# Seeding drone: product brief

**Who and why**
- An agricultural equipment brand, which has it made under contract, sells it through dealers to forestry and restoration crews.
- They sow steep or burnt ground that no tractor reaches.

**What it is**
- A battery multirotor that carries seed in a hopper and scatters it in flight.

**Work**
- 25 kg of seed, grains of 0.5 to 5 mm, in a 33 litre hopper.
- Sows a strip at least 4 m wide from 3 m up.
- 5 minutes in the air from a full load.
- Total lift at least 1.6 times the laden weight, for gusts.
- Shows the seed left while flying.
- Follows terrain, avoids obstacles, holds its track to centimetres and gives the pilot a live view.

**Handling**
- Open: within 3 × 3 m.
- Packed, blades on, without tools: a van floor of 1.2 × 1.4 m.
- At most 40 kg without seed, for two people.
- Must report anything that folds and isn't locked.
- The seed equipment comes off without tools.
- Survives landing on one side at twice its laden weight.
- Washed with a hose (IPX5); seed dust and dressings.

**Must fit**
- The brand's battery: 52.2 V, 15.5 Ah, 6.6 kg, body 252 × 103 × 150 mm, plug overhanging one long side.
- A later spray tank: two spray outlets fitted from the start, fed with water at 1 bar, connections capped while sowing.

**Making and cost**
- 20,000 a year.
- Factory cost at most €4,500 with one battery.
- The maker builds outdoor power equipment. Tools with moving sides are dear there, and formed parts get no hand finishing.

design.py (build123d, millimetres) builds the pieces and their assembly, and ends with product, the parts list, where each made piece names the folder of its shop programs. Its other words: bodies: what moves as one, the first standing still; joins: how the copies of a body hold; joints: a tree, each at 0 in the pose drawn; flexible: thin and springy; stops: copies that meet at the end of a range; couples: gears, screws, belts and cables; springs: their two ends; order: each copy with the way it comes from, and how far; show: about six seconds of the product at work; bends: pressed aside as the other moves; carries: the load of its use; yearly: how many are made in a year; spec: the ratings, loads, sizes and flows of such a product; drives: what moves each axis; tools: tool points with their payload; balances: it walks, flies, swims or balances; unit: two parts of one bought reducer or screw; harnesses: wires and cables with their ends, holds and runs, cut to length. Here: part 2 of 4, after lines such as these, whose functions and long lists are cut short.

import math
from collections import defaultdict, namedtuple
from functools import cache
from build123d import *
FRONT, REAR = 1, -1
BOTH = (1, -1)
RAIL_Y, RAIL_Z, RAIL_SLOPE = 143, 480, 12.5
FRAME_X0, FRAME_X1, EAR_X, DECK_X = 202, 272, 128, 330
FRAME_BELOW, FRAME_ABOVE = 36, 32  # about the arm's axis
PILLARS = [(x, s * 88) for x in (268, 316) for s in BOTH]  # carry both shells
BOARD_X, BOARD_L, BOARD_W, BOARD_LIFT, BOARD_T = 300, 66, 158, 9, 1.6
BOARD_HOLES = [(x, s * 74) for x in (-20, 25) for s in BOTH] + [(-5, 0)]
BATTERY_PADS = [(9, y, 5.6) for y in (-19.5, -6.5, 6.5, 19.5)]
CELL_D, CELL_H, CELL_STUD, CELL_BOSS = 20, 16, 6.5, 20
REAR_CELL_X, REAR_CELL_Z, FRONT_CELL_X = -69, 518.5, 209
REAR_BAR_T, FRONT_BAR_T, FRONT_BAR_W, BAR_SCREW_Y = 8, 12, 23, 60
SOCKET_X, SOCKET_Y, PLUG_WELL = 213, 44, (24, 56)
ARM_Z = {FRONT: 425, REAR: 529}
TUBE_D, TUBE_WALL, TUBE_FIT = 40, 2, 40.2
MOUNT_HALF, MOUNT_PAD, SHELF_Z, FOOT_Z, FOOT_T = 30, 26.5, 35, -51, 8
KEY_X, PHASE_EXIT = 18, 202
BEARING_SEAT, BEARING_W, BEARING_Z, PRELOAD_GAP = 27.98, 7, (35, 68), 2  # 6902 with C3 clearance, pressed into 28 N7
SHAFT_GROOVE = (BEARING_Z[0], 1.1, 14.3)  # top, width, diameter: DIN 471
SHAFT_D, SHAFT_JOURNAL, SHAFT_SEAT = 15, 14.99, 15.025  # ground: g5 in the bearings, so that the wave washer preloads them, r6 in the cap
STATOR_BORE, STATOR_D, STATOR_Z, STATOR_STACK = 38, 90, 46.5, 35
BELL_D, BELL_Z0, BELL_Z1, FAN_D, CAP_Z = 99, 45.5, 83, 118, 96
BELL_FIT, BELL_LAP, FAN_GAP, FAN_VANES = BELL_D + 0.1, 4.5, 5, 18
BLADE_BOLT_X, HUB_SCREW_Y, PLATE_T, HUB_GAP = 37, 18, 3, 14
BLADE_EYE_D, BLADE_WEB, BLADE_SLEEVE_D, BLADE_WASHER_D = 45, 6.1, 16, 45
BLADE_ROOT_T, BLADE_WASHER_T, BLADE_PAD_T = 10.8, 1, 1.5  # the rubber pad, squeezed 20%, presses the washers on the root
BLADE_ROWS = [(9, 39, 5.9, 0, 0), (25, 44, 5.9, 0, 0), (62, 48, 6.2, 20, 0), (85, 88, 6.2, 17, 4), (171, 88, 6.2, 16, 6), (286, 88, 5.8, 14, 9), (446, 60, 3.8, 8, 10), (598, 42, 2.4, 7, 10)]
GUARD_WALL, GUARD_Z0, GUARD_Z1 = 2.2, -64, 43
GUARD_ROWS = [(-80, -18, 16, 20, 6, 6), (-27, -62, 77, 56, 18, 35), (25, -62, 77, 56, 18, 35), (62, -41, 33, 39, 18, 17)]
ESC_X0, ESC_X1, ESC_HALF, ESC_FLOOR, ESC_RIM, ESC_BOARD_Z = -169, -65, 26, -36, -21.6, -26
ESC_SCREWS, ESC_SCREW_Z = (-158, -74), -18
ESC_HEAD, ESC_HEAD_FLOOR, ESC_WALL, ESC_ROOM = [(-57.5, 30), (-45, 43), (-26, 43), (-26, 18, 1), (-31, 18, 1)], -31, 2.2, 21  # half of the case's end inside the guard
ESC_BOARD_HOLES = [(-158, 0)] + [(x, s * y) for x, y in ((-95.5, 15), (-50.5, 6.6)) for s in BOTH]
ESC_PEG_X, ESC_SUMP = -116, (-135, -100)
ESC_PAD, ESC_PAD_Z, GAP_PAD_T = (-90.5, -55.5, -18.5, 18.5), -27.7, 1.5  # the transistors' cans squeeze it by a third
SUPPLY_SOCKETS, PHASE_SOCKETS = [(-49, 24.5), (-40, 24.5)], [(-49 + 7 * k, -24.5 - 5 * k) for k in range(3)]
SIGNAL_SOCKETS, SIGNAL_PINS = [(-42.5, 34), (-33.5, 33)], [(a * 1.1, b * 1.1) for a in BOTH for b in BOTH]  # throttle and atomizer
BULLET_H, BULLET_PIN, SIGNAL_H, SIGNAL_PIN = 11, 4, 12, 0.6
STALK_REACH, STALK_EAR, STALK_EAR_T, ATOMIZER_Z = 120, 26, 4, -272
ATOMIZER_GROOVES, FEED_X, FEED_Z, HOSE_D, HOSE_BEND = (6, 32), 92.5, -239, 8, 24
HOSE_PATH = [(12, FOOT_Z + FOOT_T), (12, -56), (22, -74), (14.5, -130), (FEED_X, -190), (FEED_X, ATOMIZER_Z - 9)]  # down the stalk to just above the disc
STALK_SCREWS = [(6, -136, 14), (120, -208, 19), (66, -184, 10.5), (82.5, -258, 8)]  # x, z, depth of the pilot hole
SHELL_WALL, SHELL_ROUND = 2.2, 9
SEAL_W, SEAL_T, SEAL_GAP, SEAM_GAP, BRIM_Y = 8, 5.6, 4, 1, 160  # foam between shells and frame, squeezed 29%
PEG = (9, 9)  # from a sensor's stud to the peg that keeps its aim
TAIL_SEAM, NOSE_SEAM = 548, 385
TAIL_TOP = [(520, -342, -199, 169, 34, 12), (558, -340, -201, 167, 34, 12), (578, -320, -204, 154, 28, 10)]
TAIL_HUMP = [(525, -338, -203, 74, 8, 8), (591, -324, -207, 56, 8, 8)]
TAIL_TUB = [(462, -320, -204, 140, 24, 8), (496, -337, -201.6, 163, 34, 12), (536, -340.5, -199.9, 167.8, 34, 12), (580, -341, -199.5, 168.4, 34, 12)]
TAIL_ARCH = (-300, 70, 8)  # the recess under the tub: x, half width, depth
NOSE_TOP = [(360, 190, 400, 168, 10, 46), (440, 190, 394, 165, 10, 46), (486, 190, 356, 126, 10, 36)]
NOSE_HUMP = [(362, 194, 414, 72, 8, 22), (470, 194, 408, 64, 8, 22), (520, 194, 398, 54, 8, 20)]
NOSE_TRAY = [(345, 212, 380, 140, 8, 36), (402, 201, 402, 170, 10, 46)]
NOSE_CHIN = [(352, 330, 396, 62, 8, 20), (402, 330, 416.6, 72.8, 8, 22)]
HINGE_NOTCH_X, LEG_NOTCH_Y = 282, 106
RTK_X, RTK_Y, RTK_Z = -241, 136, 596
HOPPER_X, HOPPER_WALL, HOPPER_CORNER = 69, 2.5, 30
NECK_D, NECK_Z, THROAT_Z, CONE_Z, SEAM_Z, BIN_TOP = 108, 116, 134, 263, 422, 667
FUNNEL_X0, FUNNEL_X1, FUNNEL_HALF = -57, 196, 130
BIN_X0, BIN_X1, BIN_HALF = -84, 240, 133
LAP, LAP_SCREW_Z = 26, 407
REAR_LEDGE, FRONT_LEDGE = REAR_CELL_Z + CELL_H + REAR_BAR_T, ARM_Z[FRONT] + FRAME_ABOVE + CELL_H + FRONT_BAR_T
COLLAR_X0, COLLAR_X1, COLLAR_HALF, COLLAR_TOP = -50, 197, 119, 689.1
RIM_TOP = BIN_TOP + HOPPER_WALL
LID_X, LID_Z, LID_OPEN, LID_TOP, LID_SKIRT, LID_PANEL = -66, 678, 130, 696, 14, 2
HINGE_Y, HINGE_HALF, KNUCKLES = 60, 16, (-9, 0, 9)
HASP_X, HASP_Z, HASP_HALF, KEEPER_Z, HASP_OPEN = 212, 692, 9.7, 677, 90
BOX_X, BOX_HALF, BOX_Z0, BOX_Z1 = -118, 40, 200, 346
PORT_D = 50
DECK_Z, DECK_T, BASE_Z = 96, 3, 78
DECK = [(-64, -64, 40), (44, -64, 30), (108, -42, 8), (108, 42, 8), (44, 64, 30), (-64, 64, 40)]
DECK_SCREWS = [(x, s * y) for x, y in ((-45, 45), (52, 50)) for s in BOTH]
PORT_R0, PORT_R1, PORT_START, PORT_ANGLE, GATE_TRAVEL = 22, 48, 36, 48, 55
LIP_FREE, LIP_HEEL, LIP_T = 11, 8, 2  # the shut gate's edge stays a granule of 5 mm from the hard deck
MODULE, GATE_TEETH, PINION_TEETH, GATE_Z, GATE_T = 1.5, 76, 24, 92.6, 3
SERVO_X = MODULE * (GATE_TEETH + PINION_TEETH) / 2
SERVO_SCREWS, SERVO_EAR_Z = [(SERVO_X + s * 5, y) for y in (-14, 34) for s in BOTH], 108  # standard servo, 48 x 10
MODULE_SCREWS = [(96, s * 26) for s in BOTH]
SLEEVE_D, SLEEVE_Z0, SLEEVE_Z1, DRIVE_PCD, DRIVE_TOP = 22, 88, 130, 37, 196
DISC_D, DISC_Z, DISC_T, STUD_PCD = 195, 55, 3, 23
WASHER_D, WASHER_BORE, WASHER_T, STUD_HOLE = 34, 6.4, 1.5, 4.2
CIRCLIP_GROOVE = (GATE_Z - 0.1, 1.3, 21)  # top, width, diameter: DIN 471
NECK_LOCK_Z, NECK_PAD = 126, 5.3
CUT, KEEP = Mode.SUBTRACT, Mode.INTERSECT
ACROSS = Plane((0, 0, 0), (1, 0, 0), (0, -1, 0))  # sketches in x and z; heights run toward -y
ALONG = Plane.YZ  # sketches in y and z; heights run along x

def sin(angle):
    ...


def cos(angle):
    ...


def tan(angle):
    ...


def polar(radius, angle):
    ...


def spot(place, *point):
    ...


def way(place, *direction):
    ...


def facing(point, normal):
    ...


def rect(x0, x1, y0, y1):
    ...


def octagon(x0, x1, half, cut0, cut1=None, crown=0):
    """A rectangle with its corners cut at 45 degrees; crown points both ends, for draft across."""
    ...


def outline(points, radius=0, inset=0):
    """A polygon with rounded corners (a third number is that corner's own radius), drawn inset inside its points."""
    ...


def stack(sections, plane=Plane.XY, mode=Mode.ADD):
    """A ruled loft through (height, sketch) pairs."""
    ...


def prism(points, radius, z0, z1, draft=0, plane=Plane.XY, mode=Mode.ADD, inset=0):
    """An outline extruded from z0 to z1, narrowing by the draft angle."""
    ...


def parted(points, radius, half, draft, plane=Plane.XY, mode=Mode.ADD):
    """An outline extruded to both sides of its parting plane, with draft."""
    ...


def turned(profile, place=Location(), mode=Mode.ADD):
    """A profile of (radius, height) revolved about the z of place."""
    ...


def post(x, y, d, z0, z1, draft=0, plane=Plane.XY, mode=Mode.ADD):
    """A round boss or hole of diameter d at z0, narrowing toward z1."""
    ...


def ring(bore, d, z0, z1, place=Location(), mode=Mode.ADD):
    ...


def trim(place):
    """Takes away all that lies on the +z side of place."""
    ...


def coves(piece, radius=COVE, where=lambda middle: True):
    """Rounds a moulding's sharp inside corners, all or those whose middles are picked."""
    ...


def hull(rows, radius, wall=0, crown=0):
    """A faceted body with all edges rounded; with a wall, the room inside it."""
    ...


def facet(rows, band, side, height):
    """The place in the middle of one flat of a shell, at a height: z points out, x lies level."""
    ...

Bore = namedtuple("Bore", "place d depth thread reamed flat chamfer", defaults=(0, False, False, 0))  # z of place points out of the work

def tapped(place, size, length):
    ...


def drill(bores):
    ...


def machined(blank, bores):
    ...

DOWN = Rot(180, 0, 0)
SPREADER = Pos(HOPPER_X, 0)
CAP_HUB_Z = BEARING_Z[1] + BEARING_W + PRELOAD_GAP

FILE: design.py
def rotor_cap_casting():
    """A centrifugal fan: vanes join the roof over the windings to the hoop that holds the magnet ring, and throw the motor's air out between the two."""
    r, z, roof, seat, low = FAN_D / 2, BELL_Z1 + FAN_GAP, STATOR_D / 2 + 1, BELL_D / 2 - 0.3, BELL_Z1 - BELL_LAP
    turns = [Plane.XY.rotated((0, 0, (k + 0.5) * 360 / FAN_VANES)) for k in range(FAN_VANES)]
    with BuildPart() as cap:
        for turn in turns:
            prism(rect(roof - 2, r - 1.2, -2, 2), 0, BELL_Z1 + 1.1, z + 2.5, 3, turn)
        turned([(0, low), (seat, low), (seat - 0.2, BELL_Z1 + 1.2), (roof, z), (0, z)], mode=CUT)
        turned([(7.1, CAP_HUB_Z), (9.5, CAP_HUB_Z), (9.7, CAP_HUB_Z + 2), (12.6, CAP_HUB_Z + 2.4), (13, z, 1), (roof, z), (roof - 0.2, z + 3), (13, z + 4, 1), (12.7, CAP_Z), (6.7, CAP_Z)])
        turned([(seat, low), (seat + 2.8, low), (seat + 3, BELL_Z1 - 0.5), (r, BELL_Z1 + 1), (r - 0.3, z + 3), (r - 2.2, z + 3), (r - 2.5, z - 1.5), (seat - 0.2, BELL_Z1 + 1.2)])
        trim(facing((r - 0.3, 0, BELL_Z1 + 1), (cos(0.6), 0, sin(0.6))))  # flat for the gate
        for turn in turns[1::3]:
            prism(rect(12, roof - 0.5, -1.4, 1.4), 0, z + 1, z - 2, 3, turn)
        for s in BOTH:
            for x, y, d in ((s * BLADE_BOLT_X, 0, 15), (0, s * HUB_SCREW_Y, 11.5)):
                turned([(0, z - 2), (d / 2 - 0.2, z - 2), (d / 2, z + 1.5), (d / 2 - 0.3, CAP_Z), (0, CAP_Z)], Pos(x, y))
                post(x, y, 0.33 * d, CAP_Z, z - 2, 2, mode=CUT)
    return cap.part


def rotor_cap_bores():
    return [bore for s in BOTH for bore in (tapped(Pos(s * BLADE_BOLT_X, 0, CAP_Z), 8, 13), tapped(Pos(0, s * HUB_SCREW_Y, CAP_Z), 5, 12))]


def make_rotor_cap():
    with BuildPart() as cap:
        add(rotor_cap_casting())
        post(0, 0, SHAFT_D, CAP_HUB_Z, CAP_Z, mode=CUT)
        ring(BELL_D - 2, BELL_FIT, BELL_Z1 - BELL_LAP, BELL_Z1, mode=CUT)
        drill(rotor_cap_bores())
    return cap.part


def motor_shaft_profile(stock=0):
    z, journal, seat = BEARING_Z[0] - 3.5, SHAFT_JOURNAL / 2 + stock, SHAFT_SEAT / 2 + stock
    return [(0, CAP_Z + 2.5), (9.5, CAP_Z + 2.5), (10, CAP_Z + 2), (10, CAP_Z), (seat, CAP_Z), (seat, CAP_HUB_Z + 2.5), (journal, CAP_HUB_Z + 2), (journal, z + 0.6 + stock), (6.9, z), (0, z)]


def make_motor_shaft():
    """Its head takes the rotor's thrust; its circlip passes it to the lower bearing."""
    top, width, d = SHAFT_GROOVE
    with BuildPart() as shaft:
        turned(motor_shaft_profile())
        ring(d, 16, top - width, top, mode=CUT)
    return shaft.part


PLATE_OUTLINE = [(59, -18, 21), (59, 18, 21), (0, 29, 30), (-59, 18, 21), (-59, -18, 21), (0, -29, 30)]
PLATE_HOLES = [(0, 0, 20.2)] + [hole for s in BOTH for hole in ((s * BLADE_BOLT_X, 0, 8.4), (0, s * HUB_SCREW_Y, 5.5))]


def make_clamp_plate():
    with BuildPart() as plate:
        prism(PLATE_OUTLINE, 0, 0, PLATE_T)
        for x, y, d in PLATE_HOLES:
            post(x, y, d, 0, PLATE_T, mode=CUT)
    return plate.part


def make_hub_spacer():
    shape = rect(-14, 14, -26, 26)
    with BuildPart() as spacer:
        prism(shape, 13, 0, HUB_GAP, 1)
        prism(rect(-11, 11, -12, 12), 4, HUB_GAP, 0, 1, mode=CUT)
        for s in BOTH:
            prism(rect(-8, 8, s * (HUB_SCREW_Y - 3.4), s * (HUB_SCREW_Y + 3.4)), 3.2, HUB_GAP, 0, 1.5, mode=CUT)
    return spacer.part


def aerofoil(x, chord, thickness, pitch, rise, hand, skin):
    """Control points of the upper (1) or lower (-1) skin of a cambered section, its leading edge toward hand * y; without pitch it is the neck's full oval."""
    camber = 0.004 * chord * min(pitch, 12)
    depths = (0, 0.25, 0.3, 0.85, 0.55, 0) if pitch else (0, 0.6, 0.5, 0.5, 0.6, 0)
    stations = zip((-0.5, -0.5, -0.15, 0.2, 0.5, 0.5), depths, (0, 0, 1, 1.2, 0, 0))
    return [(x, hand * u * chord, rise + u * chord * tan(pitch) + c * camber + skin * t * thickness) for u, t, c in stations]


def blade(hand):
    """Blades are weighed and fitted in pairs of like moment. Each pulls 1.9 kN on its eye in hover, 3.6 kN at full thrust."""
    half, bore, eye = BLADE_ROOT_T / 2, BLADE_SLEEVE_D / 2 + 0.1, BLADE_EYE_D / 2
    skins = [Face.make_bezier_surface([aerofoil(*row, hand, skin) for row in rows]) for rows in (BLADE_ROWS[:2], BLADE_ROWS[1:5], BLADE_ROWS[4:]) for skin in BOTH]
    ends = [Face(Wire([Edge.make_bezier(*aerofoil(*BLADE_ROWS[k], hand, skin)) for skin in BOTH])) for k in (0, -1)]
    with BuildPart() as piece:
        add(Solid(Shell(skins + ends)))
        recess = [(eye - 2.8, half), (eye - 3, BLADE_WEB / 2), (bore + 3.8, BLADE_WEB / 2, 0.5), (bore + 3.6, half)]
        turned([(bore, -half), *((r, -z, *radius) for r, z, *radius in reversed(recess)), (eye - 0.2, -half), (eye, 0), (eye - 0.2, half), *recess, (bore + 0.1, half)], Rot(0, 0, 180))
        for s in BOTH:  # the rim ends where the neck begins
            prism(both_sides([(eye + 1, eye + 1), (8, eye + 1), (bore + 5, 8)]), 0, s * BLADE_WEB / 2, s * half, -3, mode=CUT)
    return piece.part


def make_ccw_blade():
    return blade(1)


def make_cw_blade():
    return blade(-1)


@cache
def make_right_guard():
    """The half on the pod's -y side; its one screw runs into the mount's pad."""
    with BuildPart() as guard:
        add(hull(GUARD_ROWS, 5, 0, 5))
        with BuildPart(mode=CUT):
            add(hull(GUARD_ROWS, 5, GUARD_WALL, 5))
            post(-KEY_X, 0, 15, MOUNT_PAD, 60, -1, ACROSS, CUT)
        post(-KEY_X, 0, 11, MOUNT_PAD + 2.5, 60, -1, ACROSS, CUT)
        post(-KEY_X, 0, 5.5, MOUNT_PAD - 1, MOUNT_PAD + 3, 0, ACROSS, CUT)
        prism(rect(-100, 100, GUARD_Z0, GUARD_Z1), 0, 0, 70, 1, ACROSS, KEEP)
        prism(rect(-80, -50, ESC_FLOOR, 21), 0, -1, 21, 1.5, ACROSS, CUT)
        prism(rect(-80, -48, ESC_FLOOR - 1.7, ESC_RIM + 1.7), 0, -1, ESC_HALF + 0.8, 1.5, ACROSS, CUT)
    return guard.part


def make_left_guard():
    with BuildPart() as guard:
        add(make_right_guard())
        mirror(about=Plane.XZ, mode=Mode.REPLACE)
    return guard.part


def both_sides(half):
    return half + [(x, -y, *radius) for x, y, *radius in reversed(half)]


def controller_room():
    """The plan of the case's inside at its rim."""
    (x0, y0), (x1, y1), (x2, _), (_, y2, _), (x3, _, _) = ESC_HEAD
    w = ESC_WALL
    return both_sides([(ESC_X0 + 3, ESC_ROOM), (x0 + w, ESC_ROOM), (x0 + w, y0 - 1), (x1 + 1, y1 - w), (x2 - w, y1 - w), (x2 - w, y2 + w), (x3 - w, y2 + w)])


def controller_case_casting():
    """A closed, finned tub under the tube, with a sump for the capacitors and a pad under the transistors."""
    plan, sump = rect(ESC_X0, ESC_PAD[1] + 2, -ESC_HALF, ESC_HALF), rect(*ESC_SUMP, 2 - ESC_HALF, ESC_HALF - 2)
    shallow, rim_y = ESC_HEAD_FLOOR + ESC_WALL, ESC_HALF - (ESC_RIM - ESC_HEAD_FLOOR) * tan(1)
    with BuildPart() as case:
        for z in (ESC_FLOOR, ESC_RIM):
            prism(plan, 3, ESC_HEAD_FLOOR, z, 1)
        prism(both_sides(ESC_HEAD), 3, ESC_HEAD_FLOOR, ESC_RIM, 1)
        prism(sump, 3, ESC_FLOOR, -50, 2)
        prism(rect(ESC_PAD[0], ESC_PAD[1] - 1, -20, 20), 2, ESC_FLOOR, ESC_PAD_Z - 4, 3, mode=CUT)
        for x in [*range(-163, -136, 6), *range(-94, -60, 6)]:
            prism(rect(x - 1.3, x + 1.3, 2 - ESC_HALF, ESC_HALF - 2), 0, ESC_PAD_Z - 3, -41, 3)
        prism(controller_room(), 2, ESC_RIM, shallow, 2, mode=CUT)
        prism(rect(ESC_X0 + 3.6, ESC_PAD[0] - 2.5, 0.6 - ESC_ROOM, ESC_ROOM - 0.6), 2, shallow, ESC_FLOOR + 3, 2, mode=CUT)
        prism(rect(ESC_SUMP[0] + 2.4, ESC_SUMP[1] - 2.4, 0.9 - ESC_ROOM, ESC_ROOM - 0.9), 2, ESC_FLOOR + 3, -47.5, 2, mode=CUT)
        prism(rect(*ESC_PAD), 2, ESC_PAD_Z, shallow, -5)
        for x, y in ESC_BOARD_HOLES:
            post(x, y, 7, ESC_BOARD_Z, ESC_FLOOR + 2 if x < ESC_PAD[0] else shallow, -2)
            if x > ESC_PAD[1]:
                post(x, y, 8, ESC_HEAD_FLOOR + 1, ESC_FLOOR + 0.5, 2)
        for x in ESC_SCREWS:
            for s in BOTH:
                prism(rect(x - 4.5, x + 4.5, s * (ESC_ROOM + 0.2), s * rim_y), 0, ESC_RIM, ESC_SCREW_Z + 4, 1)
    return case.part


def controller_screws():
    """On the case's sides, which lean in by their draft."""
    y = ESC_HALF - (ESC_SCREW_Z - ESC_HEAD_FLOOR) * tan(1)
    return [facing((x, s * y, ESC_SCREW_Z), (0, s * cos(1), sin(1))) for x in ESC_SCREWS for s in BOTH]


def controller_case_bores():
    return [tapped(place, 3, 6.6) for place in controller_screws()] + [tapped(Pos(x, y, ESC_BOARD_Z), 3, 5.3) for x, y in ESC_BOARD_HOLES]


def make_controller_case():
    return machined(controller_case_casting(), controller_case_bores())


def controller_saddle_moulding():
    side = lambda z: ESC_HALF + 0.05 - (z - ESC_HEAD_FLOOR) * tan(1)
    arch = [(side(-45), -45), (side(10), 10, 3), (14, TUBE_D / 2, 3), (-14, TUBE_D / 2, 3), (-side(10), 10, 3), (-side(-45), -45)]
    with BuildPart() as saddle:
        prism(arch, 0, ESC_X0 - 5, ESC_X1 + 5, 0, ALONG, inset=-2.2)
        prism(rect(ESC_X0 - 0.5, ESC_X1 + 0.5, -40, 40), 0, ESC_FLOOR + 1, 30, 1, mode=KEEP)
        with BuildPart(mode=CUT):
            prism(arch, 0, ESC_X0 - 5, ESC_X1 + 5, 0, ALONG)
            prism([(ESC_X0 - 9, -46), (ESC_X1 + 9, -46), (ESC_X1 + 9, ESC_RIM + 0.2), (ESC_X1 - 2, ESC_RIM + 0.2), (ESC_X1 - 2.8, 25), (ESC_X0 + 2.8, 25), (ESC_X0 + 2, ESC_RIM + 0.2), (ESC_X0 - 9, ESC_RIM + 0.2)],
                  0, -40, 40, 0, ACROSS, KEEP)
        prism([(20.7, -30), (19.8, TUBE_D / 2, 19.9), (-19.8, TUBE_D / 2, 19.9), (-20.7, -30)], 0, ESC_X0 - 5, ESC_X1 + 5, 0, ALONG, CUT)
        post(ESC_PEG_X, 0, 5, 21, TUBE_D / 2 - TUBE_WALL + 0.2, 2)
    return saddle.part


def saddle_windows(side):
    """Screw holes and the vent in one flank."""
    with BuildPart() as windows:
        for x in ESC_SCREWS:
            post(x, ESC_SCREW_Z, 3.4, side * 32, side * 24, 1, ACROSS)
        prism(rect(-104, -81, ESC_SCREW_Z - 3.3, ESC_SCREW_Z + 3.3), 3, side * 32, side * 24, 1, ACROSS)
    return windows.part


def make_controller_saddle():
    with BuildPart() as saddle:
        add(controller_saddle_moulding())
        for s in BOTH:
            add(saddle_windows(s), mode=CUT)
    return saddle.part


# The board lies with its parts downward, so its y is the pod's -y.
SUPPLY_PADS, PHASE_PADS = ([(x, -y, BULLET_PIN + 0.2) for x, y in sockets] for sockets in (SUPPLY_SOCKETS, PHASE_SOCKETS))
SIGNAL_PADS = [[(x + u, -y - v, SIGNAL_PIN + 0.2) for u, v in SIGNAL_PINS] for x, y in SIGNAL_SOCKETS]


def make_controller_board():
    with BuildPart() as board:
        prism(controller_room(), 2, 0, BOARD_T, inset=1)
        for x, y in ESC_BOARD_HOLES:
            post(x, y, 3.2, 0, BOARD_T, mode=CUT)
        for x, y, d in sum(SIGNAL_PADS, SUPPLY_PADS + PHASE_PADS):
            post(x, y, d, 0, BOARD_T, mode=CUT)
    return board.part


def make_potting():  # it fills the case to the rim, and is drawn above the board only
    z = ESC_BOARD_Z + BOARD_T
    with BuildPart() as resin:
        prism(controller_room(), 2, ESC_RIM, z, 2)
        for x, y in ESC_BOARD_HOLES:
            post(x, y, 5.7, z, z + 1.7, mode=CUT)
        for x, y in SUPPLY_SOCKETS + PHASE_SOCKETS + SIGNAL_SOCKETS:
            post(x, y, 7, z, ESC_RIM, mode=CUT)
    return resin.part


def stalk_body(wall):
    """Neck, slanting arm and atomizer housing as one body; with a wall, the room inside."""
    top, z = FOOT_Z + bool(wall), ATOMIZER_Z
    with BuildPart() as body:
        turned([(0, top), (22 - wall, top), (22 - wall, -72), (17 - wall, -112), (17.5 - wall, -140 + wall / 2), (9 - wall / 2, -150 + wall), (0, -151 + wall)], Rot(0, 0, 90))
        slant = Plane((2, 0, -126), (0, 1, 0), (STALK_REACH - 4, 0, -98))
        prism([(0, -16), (13, -10), (13, 10), (0, 16), (-13, 10), (-13, -10)], 0, 0, 150, 0, slant, inset=wall)
        skirt = [(22, z - 2), (37, z - 5), (37, z - 12), (0, z - 12)] if not wall else [(19.8, z - 3.8), (34.8, z - 6.8), (34.8, z - 15), (0, z - 15)]
        turned([(0, -189 - wall), (8 - wall / 2, -190 - wall), (22 - wall, -205 - wall / 2), *skirt], Pos(STALK_REACH, 0) * Rot(0, 0, 90))
        if not wall:
            turned([(0, FEED_Z), (6.5, FEED_Z - 0.3), (6.5, z - 6), (0, z - 7)], Pos(FEED_X, 0) * Rot(0, 0, 90))
            turned([(0, -213), (21.6, -213), (22.6, -214.5), (21.6, -216), (0, -216)], Pos(STALK_REACH, 0) * Rot(0, 0, 90))  # the bead under the cap
            x, z, depth = STALK_SCREWS[-1]
            turned([(0, -depth - 1.5), (4.5, -depth - 1.5), (4.8, 0), (4.5, depth + 1.5), (0, depth + 1.5)], Location(ACROSS) * Pos(x, z))
    return body.part


def hose_run(d):
    with BuildPart() as run:
        with BuildLine(ACROSS) as path:
            FilletPolyline(*HOSE_PATH, radius=HOSE_BEND)
        with BuildSketch(Plane(path.wire() @ 0, (0, 1, 0), (0, 0, 1))):
            Circle(d / 2)
        sweep(path=path.wire())
    return run.part


def stalk_half(screwed):
    """The half on the -y side, with wells for screw heads or with bosses for their threads."""
    with BuildPart() as half:
        add(stalk_body(0))
        fork = [(10, 0), (6, -STALK_EAR - 5, 1.5), (2.4, -STALK_EAR - 5), (2.2, 2.2 - STALK_EAR, 2)]
        prism(fork + [(-p[0], *p[1:]) for p in reversed(fork)], 0, FOOT_Z - STALK_EAR_T, FOOT_Z)
        with BuildPart(mode=CUT):
            add(stalk_body(2.2))
            for x, z, _ in STALK_SCREWS:
                post(x, z, 9.6 if screwed else 6.2, -1, 30, -1, ACROSS, CUT)
            for z in (ATOMIZER_Z + height for height in ATOMIZER_GROOVES):  # ribs that grip the atomizer's motor
                turned([(17, z - 0.7), (25, z - 1.2), (25, z + 1.2), (17, z + 0.7)], Pos(STALK_REACH, 0) * Rot(0, 0, 90), CUT)
        add(hose_run(HOSE_D - 0.08), mode=CUT)
        parted([(STALK_REACH + r, z) for r, z in ((8.3, -191.7), (19.8, -204), (24, -203), (10, -188))], 0, 2.5, 2, ACROSS, CUT)  # the flute in the cap
        trim(facing((0, 0, 0), (0, 1, 0)))
        for x, z, depth in STALK_SCREWS:
            if screwed:
                post(x, z, 6, 2.5, 30, -1, ACROSS, CUT)
            post(x, z, 3.2 if screwed else 2.4, -1, depth, 0.5, ACROSS, CUT)
    return half.part


def make_stalk_cover():
    return stalk_half(True)


def make_stalk_shell():
    with BuildPart() as shell:
        add(stalk_half(False))
        mirror(about=Plane.XZ, mode=Mode.REPLACE)
    return shell.part


def d_hole(d, flat, z0, z1, mode=CUT):
    """A shaft or its hole, with one flat toward +x."""
    with BuildSketch(Plane.XY.offset(z0)) as section:
        Circle(d / 2)
        add(outline(rect(flat, d, -d, d)), mode=CUT)
    extrude(section.sketch, z1 - z0, mode=mode)


def make_atomizer_disc():
    with BuildPart() as disc:
        turned([(0, -5), (4.8, -5), (5.2, -2), (31, -2), (31, 0), (5, 0), (4.8, 3), (0, 3)])
        for k in range(12):
            prism(rect(12, 29, -0.6, 0.6), 0, -1, 1.6, 2, Plane.XY.rotated((0, 0, 30 * k)))
        d_hole(5.1, 2.1, -6, 4)
    return disc.part


# ---------------------------------------------------------------- nose and tail

def screw_wells(end, seat, outward, wall):
    """Wells that bring a shell's screws down to the frame's pillars; with a wall, the room they take inside it."""
    for x, y in PILLARS:
        post(end * x, y, 9 + 2 * wall, seat + outward * (0 if wall else 2.5), seat + outward * 70, -1, mode=CUT)


def off_screw_seats(point):
    return all(math.hypot(abs(point.X) - x, point.Y - y) > 5 for x, y in PILLARS)


def well_feet(end, seat):
    """The feet of a cover's two inner wells, which reach down past its hinge notch."""
    for x, y in PILLARS[:2]:
        turned([(0, seat), (6.7, seat), (6.7 + 8 * tan(1), seat + 8), (4.5 + 5.5 * tan(1), seat + 8), (4.5, seat + 2.5), (0, seat + 2.5)], Pos(end * x, y))


def well_holes(end, seat):
    for x, y in PILLARS:
        post(end * x, y, 4.5, seat - 3, seat + 3, mode=CUT)


def stud_holes(place):
    """For a sensor's stud and peg, where they lie along the mould's pull."""
    post(0, 0, 10.4, 1, -4, 0, Plane(place), CUT)
    post(*PEG, 3.2, 1, -4, 0, Plane(place), CUT)


def brim(end):
    """The flat of a cover that presses the foam on the frame's rim."""
    z = ARM_Z[end] + FRAME_ABOVE + SEAL_GAP
    prism(rect(end * FRAME_X0, end * (HINGE_NOTCH_X + 3), -BRIM_Y, BRIM_Y), 2, z, z + SHELL_WALL, 3)
    screw_wells(end, z - SEAL_GAP, 1, 0)


def hinge_notch(end, seam):
    z = ARM_Z[end] + FRAME_ABOVE + SEAL_GAP
    prism(rect(end * 150, end * HINGE_NOTCH_X, -200, 200), 0, seam, z, 0.55, mode=CUT)


def notch_walls(end, seam):
    """Taken from a cover's room, they leave the walls that the corner seals press on."""
    for s in BOTH:
        prism(rect(end * (HINGE_NOTCH_X - 0.1), end * (HINGE_NOTCH_X + 1.6), s * (LEG_NOTCH_Y - 2), s * 200), 0, seam, seam + 120, -0.55, mode=CUT)


def tail_top_body(wall):
    with BuildPart() as body:
        add(hull(TAIL_TOP, SHELL_ROUND, wall))
        add(hull(TAIL_HUMP, SHELL_ROUND, wall))
        for s in BOTH:
            turned([(0, 540), (29.5 - wall, 540), (25 - wall, RTK_Z - wall, 4 - wall), (0, RTK_Z - wall)], Pos(RTK_X, s * RTK_Y))
        screw_wells(REAR, ARM_Z[REAR] + FRAME_ABOVE, 1, wall)
    return body.part


def make_tail_cover():
    seat = ARM_Z[REAR] + FRAME_ABOVE
    well = rect(-SOCKET_X - PLUG_WELL[0], -150, -PLUG_WELL[1], PLUG_WELL[1])  # the battery's plug comes down in it
    with BuildPart() as cover:
        add(tail_top_body(0))
        brim(REAR)
        with BuildPart(mode=CUT):
            add(tail_top_body(SHELL_WALL))
            prism(well, 5, seat, 600, -1, mode=CUT, inset=-SHELL_WALL)
            notch_walls(REAR, TAIL_SEAM)
            for s in BOTH:
                prism(rect(-HINGE_NOTCH_X, -150, s * (BRIM_Y - 1.5), s * 200), 0, seat, 600, -1, mode=CUT)
        trim(Pos(0, 0, TAIL_SEAM + SEAM_GAP) * DOWN)
        hinge_notch(REAR, TAIL_SEAM)
        prism(well, 5, seat, 600, -1, mode=CUT)
        prism(rect(3 - SOCKET_X - PLUG_WELL[0], -150, -70, 70), 0, TAIL_TOP[-1][0], 600, -1, mode=CUT)  # the hump ends where the well would leave a feather of it
        well_feet(REAR, seat)
        coves(cover, where=lambda p: off_screw_seats(p) and not -0.1 < p.Z - seat - SEAL_GAP < SHELL_WALL + 0.1)  # the brim is narrower than a cove
        well_holes(REAR, seat)
        for s in BOTH:
            post(RTK_X, s * RTK_Y, 10.4, RTK_Z - 4, RTK_Z + 1, mode=CUT)
    return cover.part


def lower_body(end, hulls, wall):
    x, half, depth = TAIL_ARCH
    with BuildPart() as body:
        add([hull(rows, SHELL_ROUND, wall) for rows in hulls])
        if end == REAR:
            floor = TAIL_TUB[0][0] + wall
            prism(rect(x, -150, -half, half), 16, floor - 1, floor + depth, 45, mode=CUT, inset=-wall * tan(22.5))
    return body.part


def lower_shell(end, hulls, seam):
    """Walled round the legs; under the frame it ends at the foam."""
    seat, floor = ARM_Z[end] - FRAME_BELOW, hulls[0][0][0]
    notches = [rect(end * 150, end * HINGE_NOTCH_X, s * LEG_NOTCH_Y, s * 200) for s in BOTH]
    with BuildPart() as shell:
        add(lower_body(end, hulls, 0))
        screw_wells(end, seat, -1, 0)
        with BuildPart(mode=CUT):
            add(lower_body(end, hulls, SHELL_WALL))
            screw_wells(end, seat, -1, SHELL_WALL)
            for notch in notches:
                prism(notch, 1, seam + 1, floor, -1, mode=CUT, inset=-SHELL_WALL)
        for notch in notches:
            prism(notch, 1, seam + 1, floor - 1, -1, mode=CUT)
        with BuildPart(mode=CUT):
            prism(rect(end * 150, end * 450, -200, 200), 0, seam, 700)
            prism(rect(end * 150, end * (HINGE_NOTCH_X - 1.5), -200, 200), 0, seat - SEAL_GAP, seam + 1, -0.55)
            screw_wells(end, seat, -1, SHELL_WALL)
        coves(shell, where=off_screw_seats)
        well_holes(end, seat)
    return shell.part


def make_tail_tub():
    with BuildPart() as tub:
        add(lower_shell(REAR, [TAIL_TUB], TAIL_SEAM))
        stud_holes(TAIL_RADAR)
    return tub.part


def make_nose_tray():
    with BuildPart() as tray:
        add(lower_shell(FRONT, [NOSE_TRAY, NOSE_CHIN], NOSE_SEAM))
        prism(rect(FRAME_X0 + 0.5, FRAME_X0 + 2.5, -9, 9), 0, NOSE_SEAM, NOSE_SEAM - 3, 1)  # a pad for the mould's gate
        for place in (CAMERA, GROUND_CAMERA):
            stud_holes(place)
        post(0, 0, 10.4, 1, -4, 0, Plane(PAYLOAD_PLACE), CUT)
    return tray.part

def nose_body(wall):
    with BuildPart() as body:
        add(hull(NOSE_TOP, SHELL_ROUND, wall))
        add(hull(NOSE_HUMP, SHELL_ROUND, wall))
        screw_wells(FRONT, ARM_Z[FRONT] + FRAME_ABOVE, 1, wall)
        trim(facing((FRONT_CELL_X + CELL_BOSS + wall, 0, ARM_Z[FRONT] + FRAME_ABOVE), (-cos(4), 0, sin(4))))  # back wall
    return body.part


def nose_cover_moulding():
    seat = ARM_Z[FRONT] + FRAME_ABOVE
    with BuildPart() as cover:
        add(nose_body(0))
        brim(FRONT)
        for s in BOTH:  # gables under the brim's front corners
            prism(rect(HINGE_NOTCH_X - 2, HINGE_NOTCH_X + 4.6, s * 135, s * (BRIM_Y + 1.6)), 0, seat - 20, seat + SEAL_GAP, 3)
        with BuildPart(mode=CUT):
            add(nose_body(SHELL_WALL))
            notch_walls(FRONT, NOSE_SEAM)
            for s in BOTH:  # ribs under the radar
                for rib in (rect(s * 21, s * 22.3, -80, 80), rect(-130, 80, s * 21, s * 22.3)):
                    prism(rib, 0, -11, 0, -1, Plane(NOSE_RADAR), CUT)
        trim(Pos(0, 0, NOSE_SEAM + SEAM_GAP) * DOWN)
        hinge_notch(FRONT, NOSE_SEAM)
        prism(rect(FRAME_X0 - 10, FRONT_CELL_X + CELL_D / 2, -CELL_D / 2, CELL_D / 2), 4, seat + SEAL_GAP, seat + 10, -3, mode=CUT, inset=-1.5)
        well_feet(FRONT, seat)
        coves(cover, where=lambda p: off_screw_seats(p) and not seat - 10 < p.Z < seat + SEAL_GAP + SHELL_WALL - 0.1)  # the seals' seats under the brim stay square
        well_holes(FRONT, seat)
        stud_holes(NOSE_RADAR)
    return cover.part


LAMPS = [facet(NOSE_TOP, 0, side, 414) for side in (1, 7)]
STEREO = facet(NOSE_HUMP, 0, 0, 445)


def nose_cover_bores():
    return [bore for place in (*LAMPS, STEREO) for bore in (Bore(place, 10.4, 4), Bore(place * Pos(PEG), 3.2, 4))]


def make_nose_cover():
    return machined(nose_cover_moulding(), nose_cover_bores())


def foam_strip(path):
    """Foam tape along a path of square corners."""
    with BuildPart() as strip:
        with BuildSketch():
            with BuildLine():
                Polyline(*path)
                offset(amount=SEAL_W, side=Side.RIGHT, kind=Kind.INTERSECTION)
            make_face()
        extrude(amount=SEAL_T, dir=(0, 0, 1))
    return strip.part


RIM_PATH = [(FRAME_X0, BRIM_Y), (FRAME_X1 - 1.3, BRIM_Y)]


def make_nose_rim_seal():
    round_cell = [(FRONT_CELL_X + CELL_D / 2 + 2, CELL_D / 2 + 2), (FRAME_X0, CELL_D / 2 + 2)]
    return foam_strip(both_sides((round_cell + RIM_PATH)[::-1])[::-1])


def make_tail_rim_seal():
    return foam_strip([(FRAME_X0, PLUG_WELL[1] + 5), *RIM_PATH])


def make_floor_seal():
    return foam_strip(both_sides([(HINGE_NOTCH_X - 1.5, -LEG_NOTCH_Y - 1), (FRAME_X0 - 1, -LEG_NOTCH_Y - 1)]))


def make_corner_seal():
    with BuildPart() as pad:
        prism(rect(-25, 25, -40, 40), 0, 0, 15)
    return pad.part


def seam_seal(end, hulls, seam):
    """A soft bead, dispensed on a lower shell's edge."""
    with BuildPart() as bead:
        add([hull(rows, SHELL_ROUND) for rows in hulls])
        add([hull(rows, SHELL_ROUND, SHELL_WALL) for rows in hulls], mode=CUT)
        prism(rect(end * HINGE_NOTCH_X, end * 450, -200, 200), 0, seam, seam + SEAM_GAP, mode=KEEP)
    return bead.part


def deck_board(wire_holes=()):
    with BuildPart() as board:
        prism(rect(-BOARD_L / 2, BOARD_L / 2, -BOARD_W / 2, BOARD_W / 2), 3, 0, BOARD_T)
        for x, y in BOARD_HOLES:
            post(x, y, 3.2, 0, BOARD_T, mode=CUT)
        for x, y, d in wire_holes:
            post(x, y, d, 0, BOARD_T, mode=CUT)
    return board.part


def make_power_board():
    return deck_board(BATTERY_PADS)


def make_flight_board():
    return deck_board()


# ---------------------------------------------------------------- hopper

def funnel_plan(z, wall=0):
    """The upright part of the funnel at a height; it narrows downward by its draft."""
    return outline(octagon(FUNNEL_X0, FUNNEL_X1, FUNNEL_HALF, HOPPER_CORNER), 9, wall + (SEAM_Z - z) * tan(0.75))


def funnel_wall(along, z, heading):
    """A place on the funnel's upright wall that faces heading."""
    reach = {0: FUNNEL_X1 - HOPPER_X, 180: HOPPER_X - FUNNEL_X0}.get(heading, FUNNEL_HALF) - (SEAM_Z - z) * tan(0.75)
    return SPREADER * Rot(0, 0, heading) * facing((reach, along, z), (cos(0.75), 0, -sin(0.75)))


def funnel_slope(z, heading):
    """A place in the middle of the funnel's front or rear slope."""
    top = Vector(spot(Rot(0, 0, -heading) * SPREADER.inverse() * funnel_wall(0, CONE_Z, heading), 0, 0, 0))
    run = top - Vector(NECK_D / 2 + 3, 0, THROAT_Z)
    return SPREADER * Rot(0, 0, heading) * facing(top - run * (CONE_Z - z) / run.Z, (run.Z, 0, -run.X))


LAP_SCREWS = [funnel_wall(along, LAP_SCREW_Z, heading) for heading, row in ((90, (-64, 0, 64)), (-90, (-64, 0, 64)), (180, (-70, 70)), (0, (-35, 35))) for along in row]
BOX_SCREWS = [funnel_wall(s * 22, 318, 180) for s in BOTH]
LEVEL_PROBE, EMPTYING_PORT = funnel_slope(240, 180), funnel_slope(200, 0)
NECK_LOCKS = [SPREADER * Rot(0, 0, heading) * facing((NECK_D / 2, 0, NECK_LOCK_Z), (1, 0, 0)) for heading in (150, 270, 30)]


def funnel_moulding():
    r, w = NECK_D / 2, HOPPER_WALL
    throat = octagon(HOPPER_X - r - 3, HOPPER_X + r + 3, r + 3, 32)
    with BuildPart() as funnel:
        stack([(THROAT_Z, outline(throat, 7)), (CONE_Z, funnel_plan(CONE_Z)), (SEAM_Z, funnel_plan(SEAM_Z))])
        post(HOPPER_X, 0, NECK_D + 0.2, THROAT_Z, NECK_Z, 0.75)
        stack([(THROAT_Z + w, outline(throat, 7, 1.5)), (CONE_Z + 0.6, funnel_plan(CONE_Z + 0.6, w)), (SEAM_Z, funnel_plan(SEAM_Z, w))], mode=CUT)
        post(HOPPER_X, 0, NECK_D - 2 * w, THROAT_Z + w + 1, NECK_Z, 0.75, mode=CUT)
        for s in BOTH:  # a flute down each side of the back
            wall = funnel_wall(s * 80, SEAM_Z - LAP, 180)
            prism([(-9, 0, 6), (-11, -150), (11, -150), (9, 0, 6)], 0, -0.8, 1, -60, Plane(wall.position, (0, -1, 0), way(wall, 0, 0, 1)), CUT)
    return funnel.part


def funnel_bores():
    bores = [Bore(place, 4.5, 4) for place in LAP_SCREWS] + [Bore(place, 3.4, 4) for place in BOX_SCREWS] + [Bore(place, 5.2, 4) for place in NECK_LOCKS]
    return bores + [Bore(LEVEL_PROBE, 10.4, 4), Bore(EMPTYING_PORT, PORT_D, 4, flat=True)]


def make_hopper_funnel():
    return machined(funnel_moulding(), funnel_bores())


def bin_plan(z, x0, x1, wall):
    half = FUNNEL_HALF + (BIN_HALF - FUNNEL_HALF) * (z - SEAM_Z) / (BIN_TOP - SEAM_Z)
    return outline(octagon(x0, x1, half, HOPPER_CORNER), 9, wall)


def bin_body(wall):
    """It steps out over the front load cell and again over the rear pair, and ends below in a spigot."""
    front = lambda z: 222 + (BIN_X1 - 222) * (z - FRONT_LEDGE) / (BIN_TOP - FRONT_LEDGE)
    low, first, second, spigot = SEAM_Z + wall, FRONT_LEDGE + wall, REAR_LEDGE + wall, HOPPER_WALL + 0.05 + wall
    with BuildPart() as body:
        stack([(z, funnel_plan(z, spigot)) for z in (SEAM_Z - LAP, low)])
        stack([(low, bin_plan(low, FUNNEL_X0, FUNNEL_X1, wall)), (first, bin_plan(first, FUNNEL_X0 - 0.6, FUNNEL_X1 + 0.7, wall))])
        stack([(first, bin_plan(first, FUNNEL_X0 - 0.6, front(first), wall)), (second, bin_plan(second, FUNNEL_X0 - 1.3, front(second), wall))])
        stack([(second, bin_plan(second, BIN_X0 + 2, front(second), wall)), (BIN_TOP, bin_plan(BIN_TOP, BIN_X0, BIN_X1, wall))])
    return body.part


LOAD_CELLS = [Pos(FRONT_CELL_X, 0, FRONT_LEDGE - FRONT_BAR_T)] + [Pos(REAR_CELL_X, s * RAIL_Y, REAR_LEDGE - REAR_BAR_T) for s in BOTH]
BARS = {"Front bar": Pos(FRONT_CELL_X, 0, FRONT_LEDGE), "Rear bar": Pos(REAR_CELL_X, 0, REAR_LEDGE) * Rot(0, 0, 90)}
BAR_SCREWS = [Pos(0, s * BAR_SCREW_Y) * place for place in BARS.values() for s in BOTH]


def front_bar_casting():
    half = [(85, 0), (85, -5), (14, -FRONT_BAR_T), (3.9, -FRONT_BAR_T), (3.9, 2.7 - FRONT_BAR_T), (6.2, 2.7 - FRONT_BAR_T), (6.2, 6.4 - FRONT_BAR_T)]
    with BuildPart() as bar:
        parted([(-y, z) for y, z in half] + half[::-1], 0.6, FRONT_BAR_W / 2, 0.55, ALONG)
        for a in BOTH:
            for s in BOTH:
                prism([(s * 9, -3), (s * 42, -3), (s * 42, -6.2), (s * 9, 3 - FRONT_BAR_T)], 1, a * FRONT_BAR_W / 2, a * 2, 3, ALONG, CUT)
    return bar.part


def front_bar_bores():
    return [tapped(Pos(0, s * BAR_SCREW_Y), 4, 10) for s in BOTH]


def make_front_bar():
    """Spreads the front cell's load along the bin's ledge. Its slot slides under the head of the cell's screw, and lets the bin grow with the heat."""
    return machined(front_bar_casting(), front_bar_bores())


REAR_BAR_HALF = RAIL_Y + CELL_D / 2


def rear_bar_bores():
    return [bore for s in BOTH for bore in (tapped(Pos(s * BAR_SCREW_Y, 0), 4, 10), Bore(Pos(s * RAIL_Y, 0), 6.5, REAR_BAR_T + 1))]


def make_rear_bar():
    """Carries the bin's rear ledge from cell to cell. With its two knobs undone and the battery out, hopper and spreader slide back 19 mm and lift out."""
    with BuildPart() as bar:
        prism(rect(-REAR_BAR_HALF, REAR_BAR_HALF, -CELL_D / 2, CELL_D / 2), 0, -REAR_BAR_T, 0)
        drill(rear_bar_bores())
    return bar.part


def bin_moulding():
    with BuildPart() as piece:
        add(bin_body(0))
        add(bin_body(HOPPER_WALL), mode=CUT)
        for place in BAR_SCREWS:
            post(0, 0, 5, -1, 4, 0, Plane(place), CUT)
    return piece.part


def bin_bores():
    return [Bore(place * Pos(0, 0, -HOPPER_WALL), 4.5, 4) for place in LAP_SCREWS]


def make_hopper_bin():
    return machined(bin_moulding(), bin_bores())


COLLAR = octagon(COLLAR_X0, COLLAR_X1, COLLAR_HALF, 20)


def rim_moulding():
    plan, w = octagon(BIN_X0, BIN_X1, BIN_HALF, HOPPER_CORNER), HOPPER_WALL
    with BuildPart() as rim:
        prism(plan, 9, BIN_TOP, RIM_TOP, 2)
        prism(plan, 9, BIN_TOP, BIN_TOP - 5, 6, inset=w + 0.2)
        prism(plan, 9, BIN_TOP, BIN_TOP - 6, -1, mode=CUT, inset=2 * w + 0.2)
        prism(COLLAR, 12, RIM_TOP, COLLAR_TOP, 1)
        prism(COLLAR, 12, BIN_TOP - 1, COLLAR_TOP + 1, 1, mode=CUT, inset=w)
        for s in BOTH:
            prism(rect(BIN_X0 - 7, BIN_X0 + 2, s * (HINGE_Y - HINGE_HALF - 2), s * (HINGE_Y + HINGE_HALF + 2)), 1, BIN_TOP, RIM_TOP, 2)
            for y in (HINGE_Y - HINGE_HALF + 2.2, HINGE_Y + HINGE_HALF - 2.2):  # hinge posts, and behind them the ribs that the open lid leans on
                prism(rect(LID_X - 6, LID_X + 6, s * (y - 2.2), s * (y + 2.2)), 1, RIM_TOP, LID_Z + 5.5, 1)
                prism(rect(BIN_X0 - 6, LID_X - 4, s * (y - 1.2), s * (y + 1.2)), 0.5, RIM_TOP, LID_STOP_Z, 1)
            prism(rect(HASP_X - 5, HASP_X + 5, s * 11, s * 15), 1, RIM_TOP, KEEPER_Z + 4, 1)
    return rim.part


LID_EDGE = 4
LID_STOP_Z = LID_Z + (COLLAR_X0 - 5.6 + LID_EDGE - LID_X) * sin(LID_OPEN) + (LID_TOP - LID_EDGE - LID_Z) * cos(LID_OPEN) - LID_EDGE


def rim_bores():
    bores = [Bore(facing((LID_X, s * (HINGE_Y + HINGE_HALF), LID_Z), (0, s, 0)), 3.9, 2 * HINGE_HALF + 1) for s in BOTH]
    return bores + [Bore(facing((HASP_X, 15, KEEPER_Z), (0, 1, 0)), 3.9, 32)]


def make_hopper_rim():
    return machined(rim_moulding(), rim_bores())


def lid_moulding():
    """Drawn shut."""
    low, under = LID_TOP - LID_SKIRT, LID_TOP - HOPPER_WALL
    with BuildPart() as lid:
        prism(COLLAR, 12, low, LID_TOP, 2, inset=-6)
        fillet(lid.edges().group_by(Axis.Z)[-1], LID_EDGE)
        prism(COLLAR, 12, low, under, 2, mode=CUT, inset=HOPPER_WALL - 6)
        prism(COLLAR, 22, under, under - LID_PANEL, 40, inset=8)
        prism(COLLAR, 22, LID_TOP, LID_TOP - LID_PANEL, 40, mode=CUT, inset=9)  # a sunken panel inside a raised border
        for y in (-60, 0, 60):
            prism(rect(COLLAR_X0 + 20, COLLAR_X1 - 20, y - 0.75, y + 0.75), 0, under, under - 7, 1)
        coves(lid)
        for s in BOTH:
            knuckle = [(LID_X - 5, low), (LID_X - 4, low + 5, 2), (COLLAR_X0 - 4.5, low + 7), (COLLAR_X0 - 4.5, low), (LID_X + 5.5, low), (LID_X + 4.5, LID_Z - 4.5, 3), (LID_X - 4.5, LID_Z - 4.5, 3)]
            for y in (s * HINGE_Y + step for step in KNUCKLES):
                with BuildPart():
                    prism(knuckle, 0, -y - 3, 3 - y, 0, ACROSS)
                    parted(rect(-100, 0, y - 2.3, y + 2.3), 0, 12, 1, Plane.XY.offset(low), KEEP)
            prism(rect(COLLAR_X1 + 4, HASP_X + 5, s * 10.2, s * 14.5), 0, low, LID_TOP - 0.5, 1)
    return lid.part


def lid_bores():
    return [Bore(facing((LID_X, s * (HINGE_Y + KNUCKLES[-1] + 2.3), LID_Z), (0, s, 0)), 4.2, 24) for s in BOTH] + [Bore(facing((HASP_X, 14.5, HASP_Z), (0, 1, 0)), 2.9, 31)]


def make_lid():
    return machined(lid_moulding(), lid_bores())


GASKET_T = 6  # squeezed 27% under the shut lid


def make_lid_gasket():
    with BuildPart() as gasket:
        prism(COLLAR, 12, 0, GASKET_T, inset=-2.8)
        prism(COLLAR, 12, 0, GASKET_T, mode=CUT, inset=6)
    return gasket.part


def lid_catch_moulding():
    """About its pin, y up as it hangs shut: the hook swings under the keeper pin, and the gasket holds the pin behind its nose."""
    drop = KEEPER_Z - HASP_Z
    shape = [(-3.6, 3.6, 3), (3.5, 3.8, 1), (5.5, 9, 0.5), (8, 9, 0.5), (5, 0, 4), (5, drop - 2.5, 1), (10, drop - 3.8, 0.8), (10, drop - 5.8, 0.8), (-5, drop - 5, 1), (-5, drop - 2.6, 0.5),
             (-2.4, drop - 1.2, 0.5), (-0.7, drop - 2.02), (2.02, drop - 2.02, 1.9), (2.02, -4.2, 1), (-3.6, -3.6, 3)]
    with BuildPart() as catch:
        parted(shape, 0, HASP_HALF, 0.5)
        turned([(0, -HASP_HALF), (1.3, -HASP_HALF), (1.15, 0), (1.3, HASP_HALF), (0, HASP_HALF)], mode=CUT)
    return catch.part


def lid_catch_bores():
    return [Bore(Pos(0, 0, HASP_HALF), 3.1, 21)]


def make_lid_catch():
    return machined(lid_catch_moulding(), lid_catch_bores())


def make_sensor_box():
    """The wedge on the hopper's back, over the level probe."""
    shape = rect(-BOX_HALF, BOX_HALF, BOX_Z0, BOX_Z1 + 40)
    roof = facing((BOX_X, 0, CONE_Z + 3), (CONE_Z + 3 - BOX_Z1, 0, FUNNEL_X0 - BOX_X))
    with BuildPart() as box:
        prism(shape, 4, BOX_X, 0, -1, ALONG)
        trim(roof)
        with BuildPart(mode=CUT):
            prism(shape, 4, BOX_X + 2.2, 1, -1, ALONG, inset=2.2)
            trim(roof * Pos(0, 0, -2.2))
            for place in BOX_SCREWS:
                post(place.position.Y, place.position.Z, 6, FUNNEL_X0 + 5, BOX_X, -0.5, ALONG, CUT)
        knee, top, foot = (place.position for place in (funnel_wall(0, CONE_Z, 180), funnel_wall(0, SEAM_Z, 180), funnel_slope(THROAT_Z, 180)))
        prism([(top.X, top.Z), (knee.X, knee.Z), (foot.X, foot.Z), (foot.X, top.Z)], 0, -60, 60, 0, ACROSS, CUT)
        coves(box)
        prism([(-34, 17.5, 2), (0, 17), (0, 23), (-34, 22.5, 2)], 0, BOX_Z0 - 4, BOX_Z0 + 4, mode=CUT)  # the probe's lead leaves here
        for place in BOX_SCREWS:
            post(place.position.Y, place.position.Z, 2.5, FUNNEL_X0 + 6, FUNNEL_X0 - 16, 0.5, ALONG, CUT)
    return box.part


def make_emptying_cap():
    """A soft bung; its bead springs out behind the funnel's wall."""
    r = PORT_D / 2
    with BuildPart() as cap:
        turned([(0, 3), (r + 5, 3, 1), (r + 5, 0), (r, 0), (r, -2.6), (r + 1.2, -3), (r - 0.8, -7), (r - 2.8, -7), (r - 3, 0), (0, 0)])
        prism(rect(-1.5, 1.5, -20, 20), 1, 3, 13, 2)
    return cap.part


# ---------------------------------------------------------------- spreader

LIPS = [Pos(0, 0, DECK_Z) * Rot(0, 0, PORT_START + 120 * k) for k in range(3)]  # x along the edge that the gate shuts against


def seed_ports(start, z0, z1):
    with BuildSketch(Plane.XY.offset(z0)) as ports:
        for k in range(3):
            a = start + 120 * k
            add(outline([(0, 0), polar(2 * PORT_R1, a), polar(2 * PORT_R1, a + PORT_ANGLE)]))
        Circle(PORT_R1, mode=KEEP)
        Circle(PORT_R0, mode=CUT)
        fillet(ports.vertices(), 3)
    extrude(ports.sketch, z1 - z0, mode=CUT)


def gear_teeth(teeth, numbers, z0, z1):
    """Involute teeth of 20 degrees with 0.3 of backlash in the pair; tooth 0 points along x."""
    pitch = MODULE * teeth / 2
    base, root, tip = pitch * cos(20), pitch - 1.25 * MODULE, pitch + MODULE
    involute = lambda r: math.degrees(math.sqrt(max(r / base, 1) ** 2 - 1) - math.acos(min(base / r, 1)))
    half = lambda r: 90 / teeth - math.degrees(0.075 / pitch) + involute(pitch) - involute(r)
    with BuildSketch(Plane.XY.offset(z0)) as wheel:
        Circle(root)
        for k in numbers:
            a = 360 * k / teeth
            left, right = ([polar(r, a + s * half(r)) for r in (root - 0.1, pitch, tip)] for s in BOTH)
            add(Face(Wire([Edge.make_three_point_arc(*right), Edge.make_line(right[2], left[2]), Edge.make_three_point_arc(*left[::-1]), Edge.make_line(left[0], right[0])])))
    extrude(wheel.sketch, z1 - z0)


def spreader_housing_moulding():
    top, r = DECK_Z + DECK_T, NECK_D / 2
    with BuildPart() as housing:
        prism(DECK, 0, DECK_Z, top, 2)
        turned([(r - 0.1, top), (r + 3.6, top), (r + 3, THROAT_Z), (r + 0.9, THROAT_Z), (r + 0.35, THROAT_Z - 1)])
        turned([(SLEEVE_D / 2 - 1, top), (SLEEVE_D / 2 + 3.6, top), (SLEEVE_D / 2 + 3, SLEEVE_Z1 - 4), (SLEEVE_D / 2 - 1, SLEEVE_Z1 - 4)])
        post(0, 0, SLEEVE_D - 0.5, SLEEVE_Z1, DECK_Z - 1, 0.5, mode=CUT)
        for heading in (150, 270, 30):  # pads for the neck's lock screws
            stack([(top, outline(rect(r + 2, r + NECK_PAD + 0.3, -6.6, 6.6))), (THROAT_Z, outline(rect(r + 2, r + NECK_PAD - 0.1, -6, 6)))], Plane.XY.rotated((0, 0, heading)))
        for x, y in SERVO_SCREWS:
            post(x, y, 7, top, SERVO_EAR_Z, 1)
        coves(housing)
        seed_ports(PORT_START, DECK_Z - 1, top + 1)
        for edge in (Plane(place) for place in LIPS):
            prism(rect(PORT_R0 - 5, PORT_R1 + 3, -LIP_FREE - LIP_HEEL - 2, 1 - LIP_FREE), 1, DECK_T, DECK_T + LIP_T, 10, edge)
            prism(rect(PORT_R0 + 0.2, PORT_R1 - 0.4, -LIP_FREE, 4), 0, -1, DECK_T + LIP_T + 1, 0.6, edge, CUT)
            prism(rect(PORT_R0 - 2.5, PORT_R1 + 1.5, -LIP_FREE - LIP_HEEL, 1 - LIP_FREE), 1, 0, LIP_T, 0, edge, CUT)
        post(SERVO_X, 0, 14, DECK_Z - 1, top + 1, mode=CUT)
        for x, y in SERVO_SCREWS:
            post(x, y, 2.3, SERVO_EAR_Z, top, mode=CUT)
        for x, y in DECK_SCREWS + MODULE_SCREWS:
            post(x, y, 3.4, DECK_Z - 1, top + 1, mode=CUT)
    return housing.part


DRIVE_LEAD_ANGLE = -28
DRIVE_LEAD = Rot(0, 0, DRIVE_LEAD_ANGLE) * facing((NECK_D / 2 + 4, 0, 108), (1, 0, 0))


def spreader_housing_bores():
    locks = [Bore(SPREADER.inverse() * place * Pos(0, 0, NECK_PAD), 6, 8) for place in NECK_LOCKS]
    return locks + [Bore(DRIVE_LEAD, 7, 6), Bore(Pos(0, 0, SLEEVE_Z1 - 4), SLEEVE_D, 34, reamed=True)]


def make_spreader_housing():
    return machined(spreader_housing_moulding(), spreader_housing_bores())


def make_spreader_base():
    """Covers gate and pinion; its collar shrouds the falling seed."""
    with BuildPart() as base:
        prism(DECK, 0, DECK_Z, BASE_Z, 3)
        fillet(base.edges().group_by(Axis.Z)[0], 2.5)
        prism(DECK, 0, DECK_Z, BASE_Z + 2.2, 3, mode=CUT, inset=2.2)
        post(0, 0, 111, BASE_Z + 1, GATE_Z - 0.6, 14)
        post(0, 0, 107.5, BASE_Z - 1, DECK_Z, 14, mode=CUT)
        for x, y in DECK_SCREWS:
            post(x, y, 7, BASE_Z + 1, DECK_Z, 1)
        coves(base)
        for x, y in DECK_SCREWS:
            post(x, y, 2.4, DECK_Z, BASE_Z + 2.2, 0.5, mode=CUT)
    return base.part


def make_gate():
    with BuildPart() as gate:
        gear_teeth(GATE_TEETH, range(-14, 3), 0, GATE_T)
        seed_ports(PORT_START - GATE_TRAVEL, -1, GATE_T + 1)
        post(0, 0, SLEEVE_D + 0.25, -1, GATE_T + 1, mode=CUT)
    return gate.part


def make_gate_lip():
    """The closing edge of a seed port: it lifts over a granule that the gate has caught. Its heel lies in a pocket under the deck."""
    x0, x1, root, heel = PORT_R0 + 0.5, PORT_R1 - 0.7, 1 - LIP_FREE, -LIP_FREE - LIP_HEEL
    with BuildPart() as lip:
        prism([(x0, 0), (x0, root, 0.6), (PORT_R0 - 2.5, root), (PORT_R0 - 2.5, heel), (PORT_R1 + 1.5, heel), (PORT_R1 + 1.5, root), (x1, root, 0.6), (x1, 0)], 1, 0, LIP_T)
    return lip.part


def servo_spline(play):
    """The 25-tooth spline of a standard servo."""
    return [polar((2.95 if k % 2 else 2.65) + play, 7.2 * k) for k in range(50)]


def make_gate_pinion():
    with BuildPart() as pinion:
        gear_teeth(PINION_TEETH, [k + 0.5 for k in range(PINION_TEETH)], -1, GATE_T)
        prism(servo_spline(0.02), 0, -2, GATE_T + 1, mode=CUT)
    return pinion.part


def sleeve_bores():
    return [Bore(Pos(*polar(DRIVE_PCD / 2, 45 + 90 * k), SLEEVE_Z1), 3.4, 5) for k in range(4)]


def sleeve_profiles():
    r, z0, z1 = SLEEVE_D / 2, SLEEVE_Z0, SLEEVE_Z1
    outside = [(r - 0.5, z0), (r, z0 + 0.5), (r, DECK_Z), (r + 0.04, DECK_Z + 1), (r + 0.04, z1 - 4), (22.5, z1 - 4), (22.5, z1)]
    return outside, [(8.4, z1), (7.995, z1 - 0.4), (7.995, z0 + 2), (6.5, z0 + 2), (6.5, z0)]  # 16 M7


def make_bearing_sleeve():
    """Knurled, and pressed into the housing's hub: two 688 bearings inside, the drive on top, the gate's journal and circlip below."""
    top, width, d = CIRCLIP_GROOVE
    with BuildPart() as sleeve:
        turned(sum(sleeve_profiles(), []))
        ring(d, SLEEVE_D + 2, top - width, top, mode=CUT)
        drill(sleeve_bores())
    return sleeve.part


SHAFT_Z0, SHAFT_Z1, SHAFT_FLAT, CLIP_HOLE_Z = 40, 142, 3.2, 44
SHAFT_FLATS = [(SLEEVE_Z1 + 2, SHAFT_Z1 + 1), (62, 78)]
FLANGE_SCREWS = [facing((8, 0, z), (1, 0, 0)) for z in (66.5, 73.5)]


def disc_shaft_profile():
    low, high, seat = SLEEVE_Z0 + 7, SLEEVE_Z1 - 5, DISC_Z + DISC_T
    return [(0, SHAFT_Z0), (2.3, SHAFT_Z0), (3, SHAFT_Z0 + 0.7), (3, seat), (3.6, seat), (4, seat + 0.4), (4, low), (5, low), (5, high), (4, high), (4, SHAFT_Z1 - 0.5), (3.5, SHAFT_Z1), (0, SHAFT_Z1)]


def make_disc_shaft():
    with BuildPart() as shaft:
        turned(disc_shaft_profile())
        for z0, z1 in SHAFT_FLATS:
            prism(rect(SHAFT_FLAT, 6, -6, 6), 0, z0, z1, mode=CUT)
        post(0, CLIP_HOLE_Z, 1.6, -4, 4, 0, ALONG, CUT)
    return shaft.part


STUDS = [polar(STUD_PCD / 2, 45 + 90 * k) for k in range(4)]


def drive_flange_casting():
    z = DISC_Z + DISC_T
    with BuildPart() as flange:
        turned([(3.7, z), (16, z), (16, z + 3), (8.3, z + 3.5, 1), (7.9, 85), (3.3, 85)])
        for x, y in STUDS:
            post(x, y, 4, z, DISC_Z - 1.4, 1.5)
    return flange.part


def drive_flange_bores():
    return [Bore(Pos(0, 0, 85), 8.03, 30, reamed=True)] + [tapped(place, 4, 6.5) for place in FLANGE_SCREWS]


def make_drive_flange():
    return machined(drive_flange_casting(), drive_flange_bores())


def make_spreading_disc():
    """Eight swept vanes on top throw the seed; low ones underneath keep the disc flat."""
    vane = [(20, 1.2), (58, 1.2, 50), (92, 23.2), (93.3, 21.2), (58.7, -1.2, 52.4), (20, -1.2)]
    with BuildPart() as disc:
        post(0, 0, DISC_D, 0, DISC_T, 0.6)
        for k in range(8):
            turn = Plane.XY.rotated((0, 0, 45 * k))
            prism(vane, 0, DISC_T, DISC_T + 6, 1.5, turn)
            prism(vane, 0, 0, -4, 1.5, turn)
        post(0, 0, 6.3, -1, DISC_T + 1, mode=CUT)
        for x, y in STUDS:
            post(x, y, STUD_HOLE, -1, DISC_T + 1, mode=CUT)
    return disc.part


def make_disc_washer():
    with BuildPart() as washer:
        ring(WASHER_BORE, WASHER_D, 0, WASHER_T)
        for x, y in STUDS:
            post(x, y, STUD_HOLE, 0, WASHER_T, mode=CUT)
    return washer.part


# ---------------------------------------------------------------- bought parts

HEADS = {("ISO7380", 3): (5.7, 1.65, 2), ("ISO7380", 4): (7.6, 2.2, 2.5), ("ISO7380", 5): (9.5, 2.75, 3), ("ISO7380", 6): (10.5, 3.3, 4), ("ISO7380", 8): (14, 4.4, 5),
         ("ISO4762", 5): (8.5, 5, 4), ("TAPPING", 2.9): (5.5, 2.4, 2)}  # across, high, key
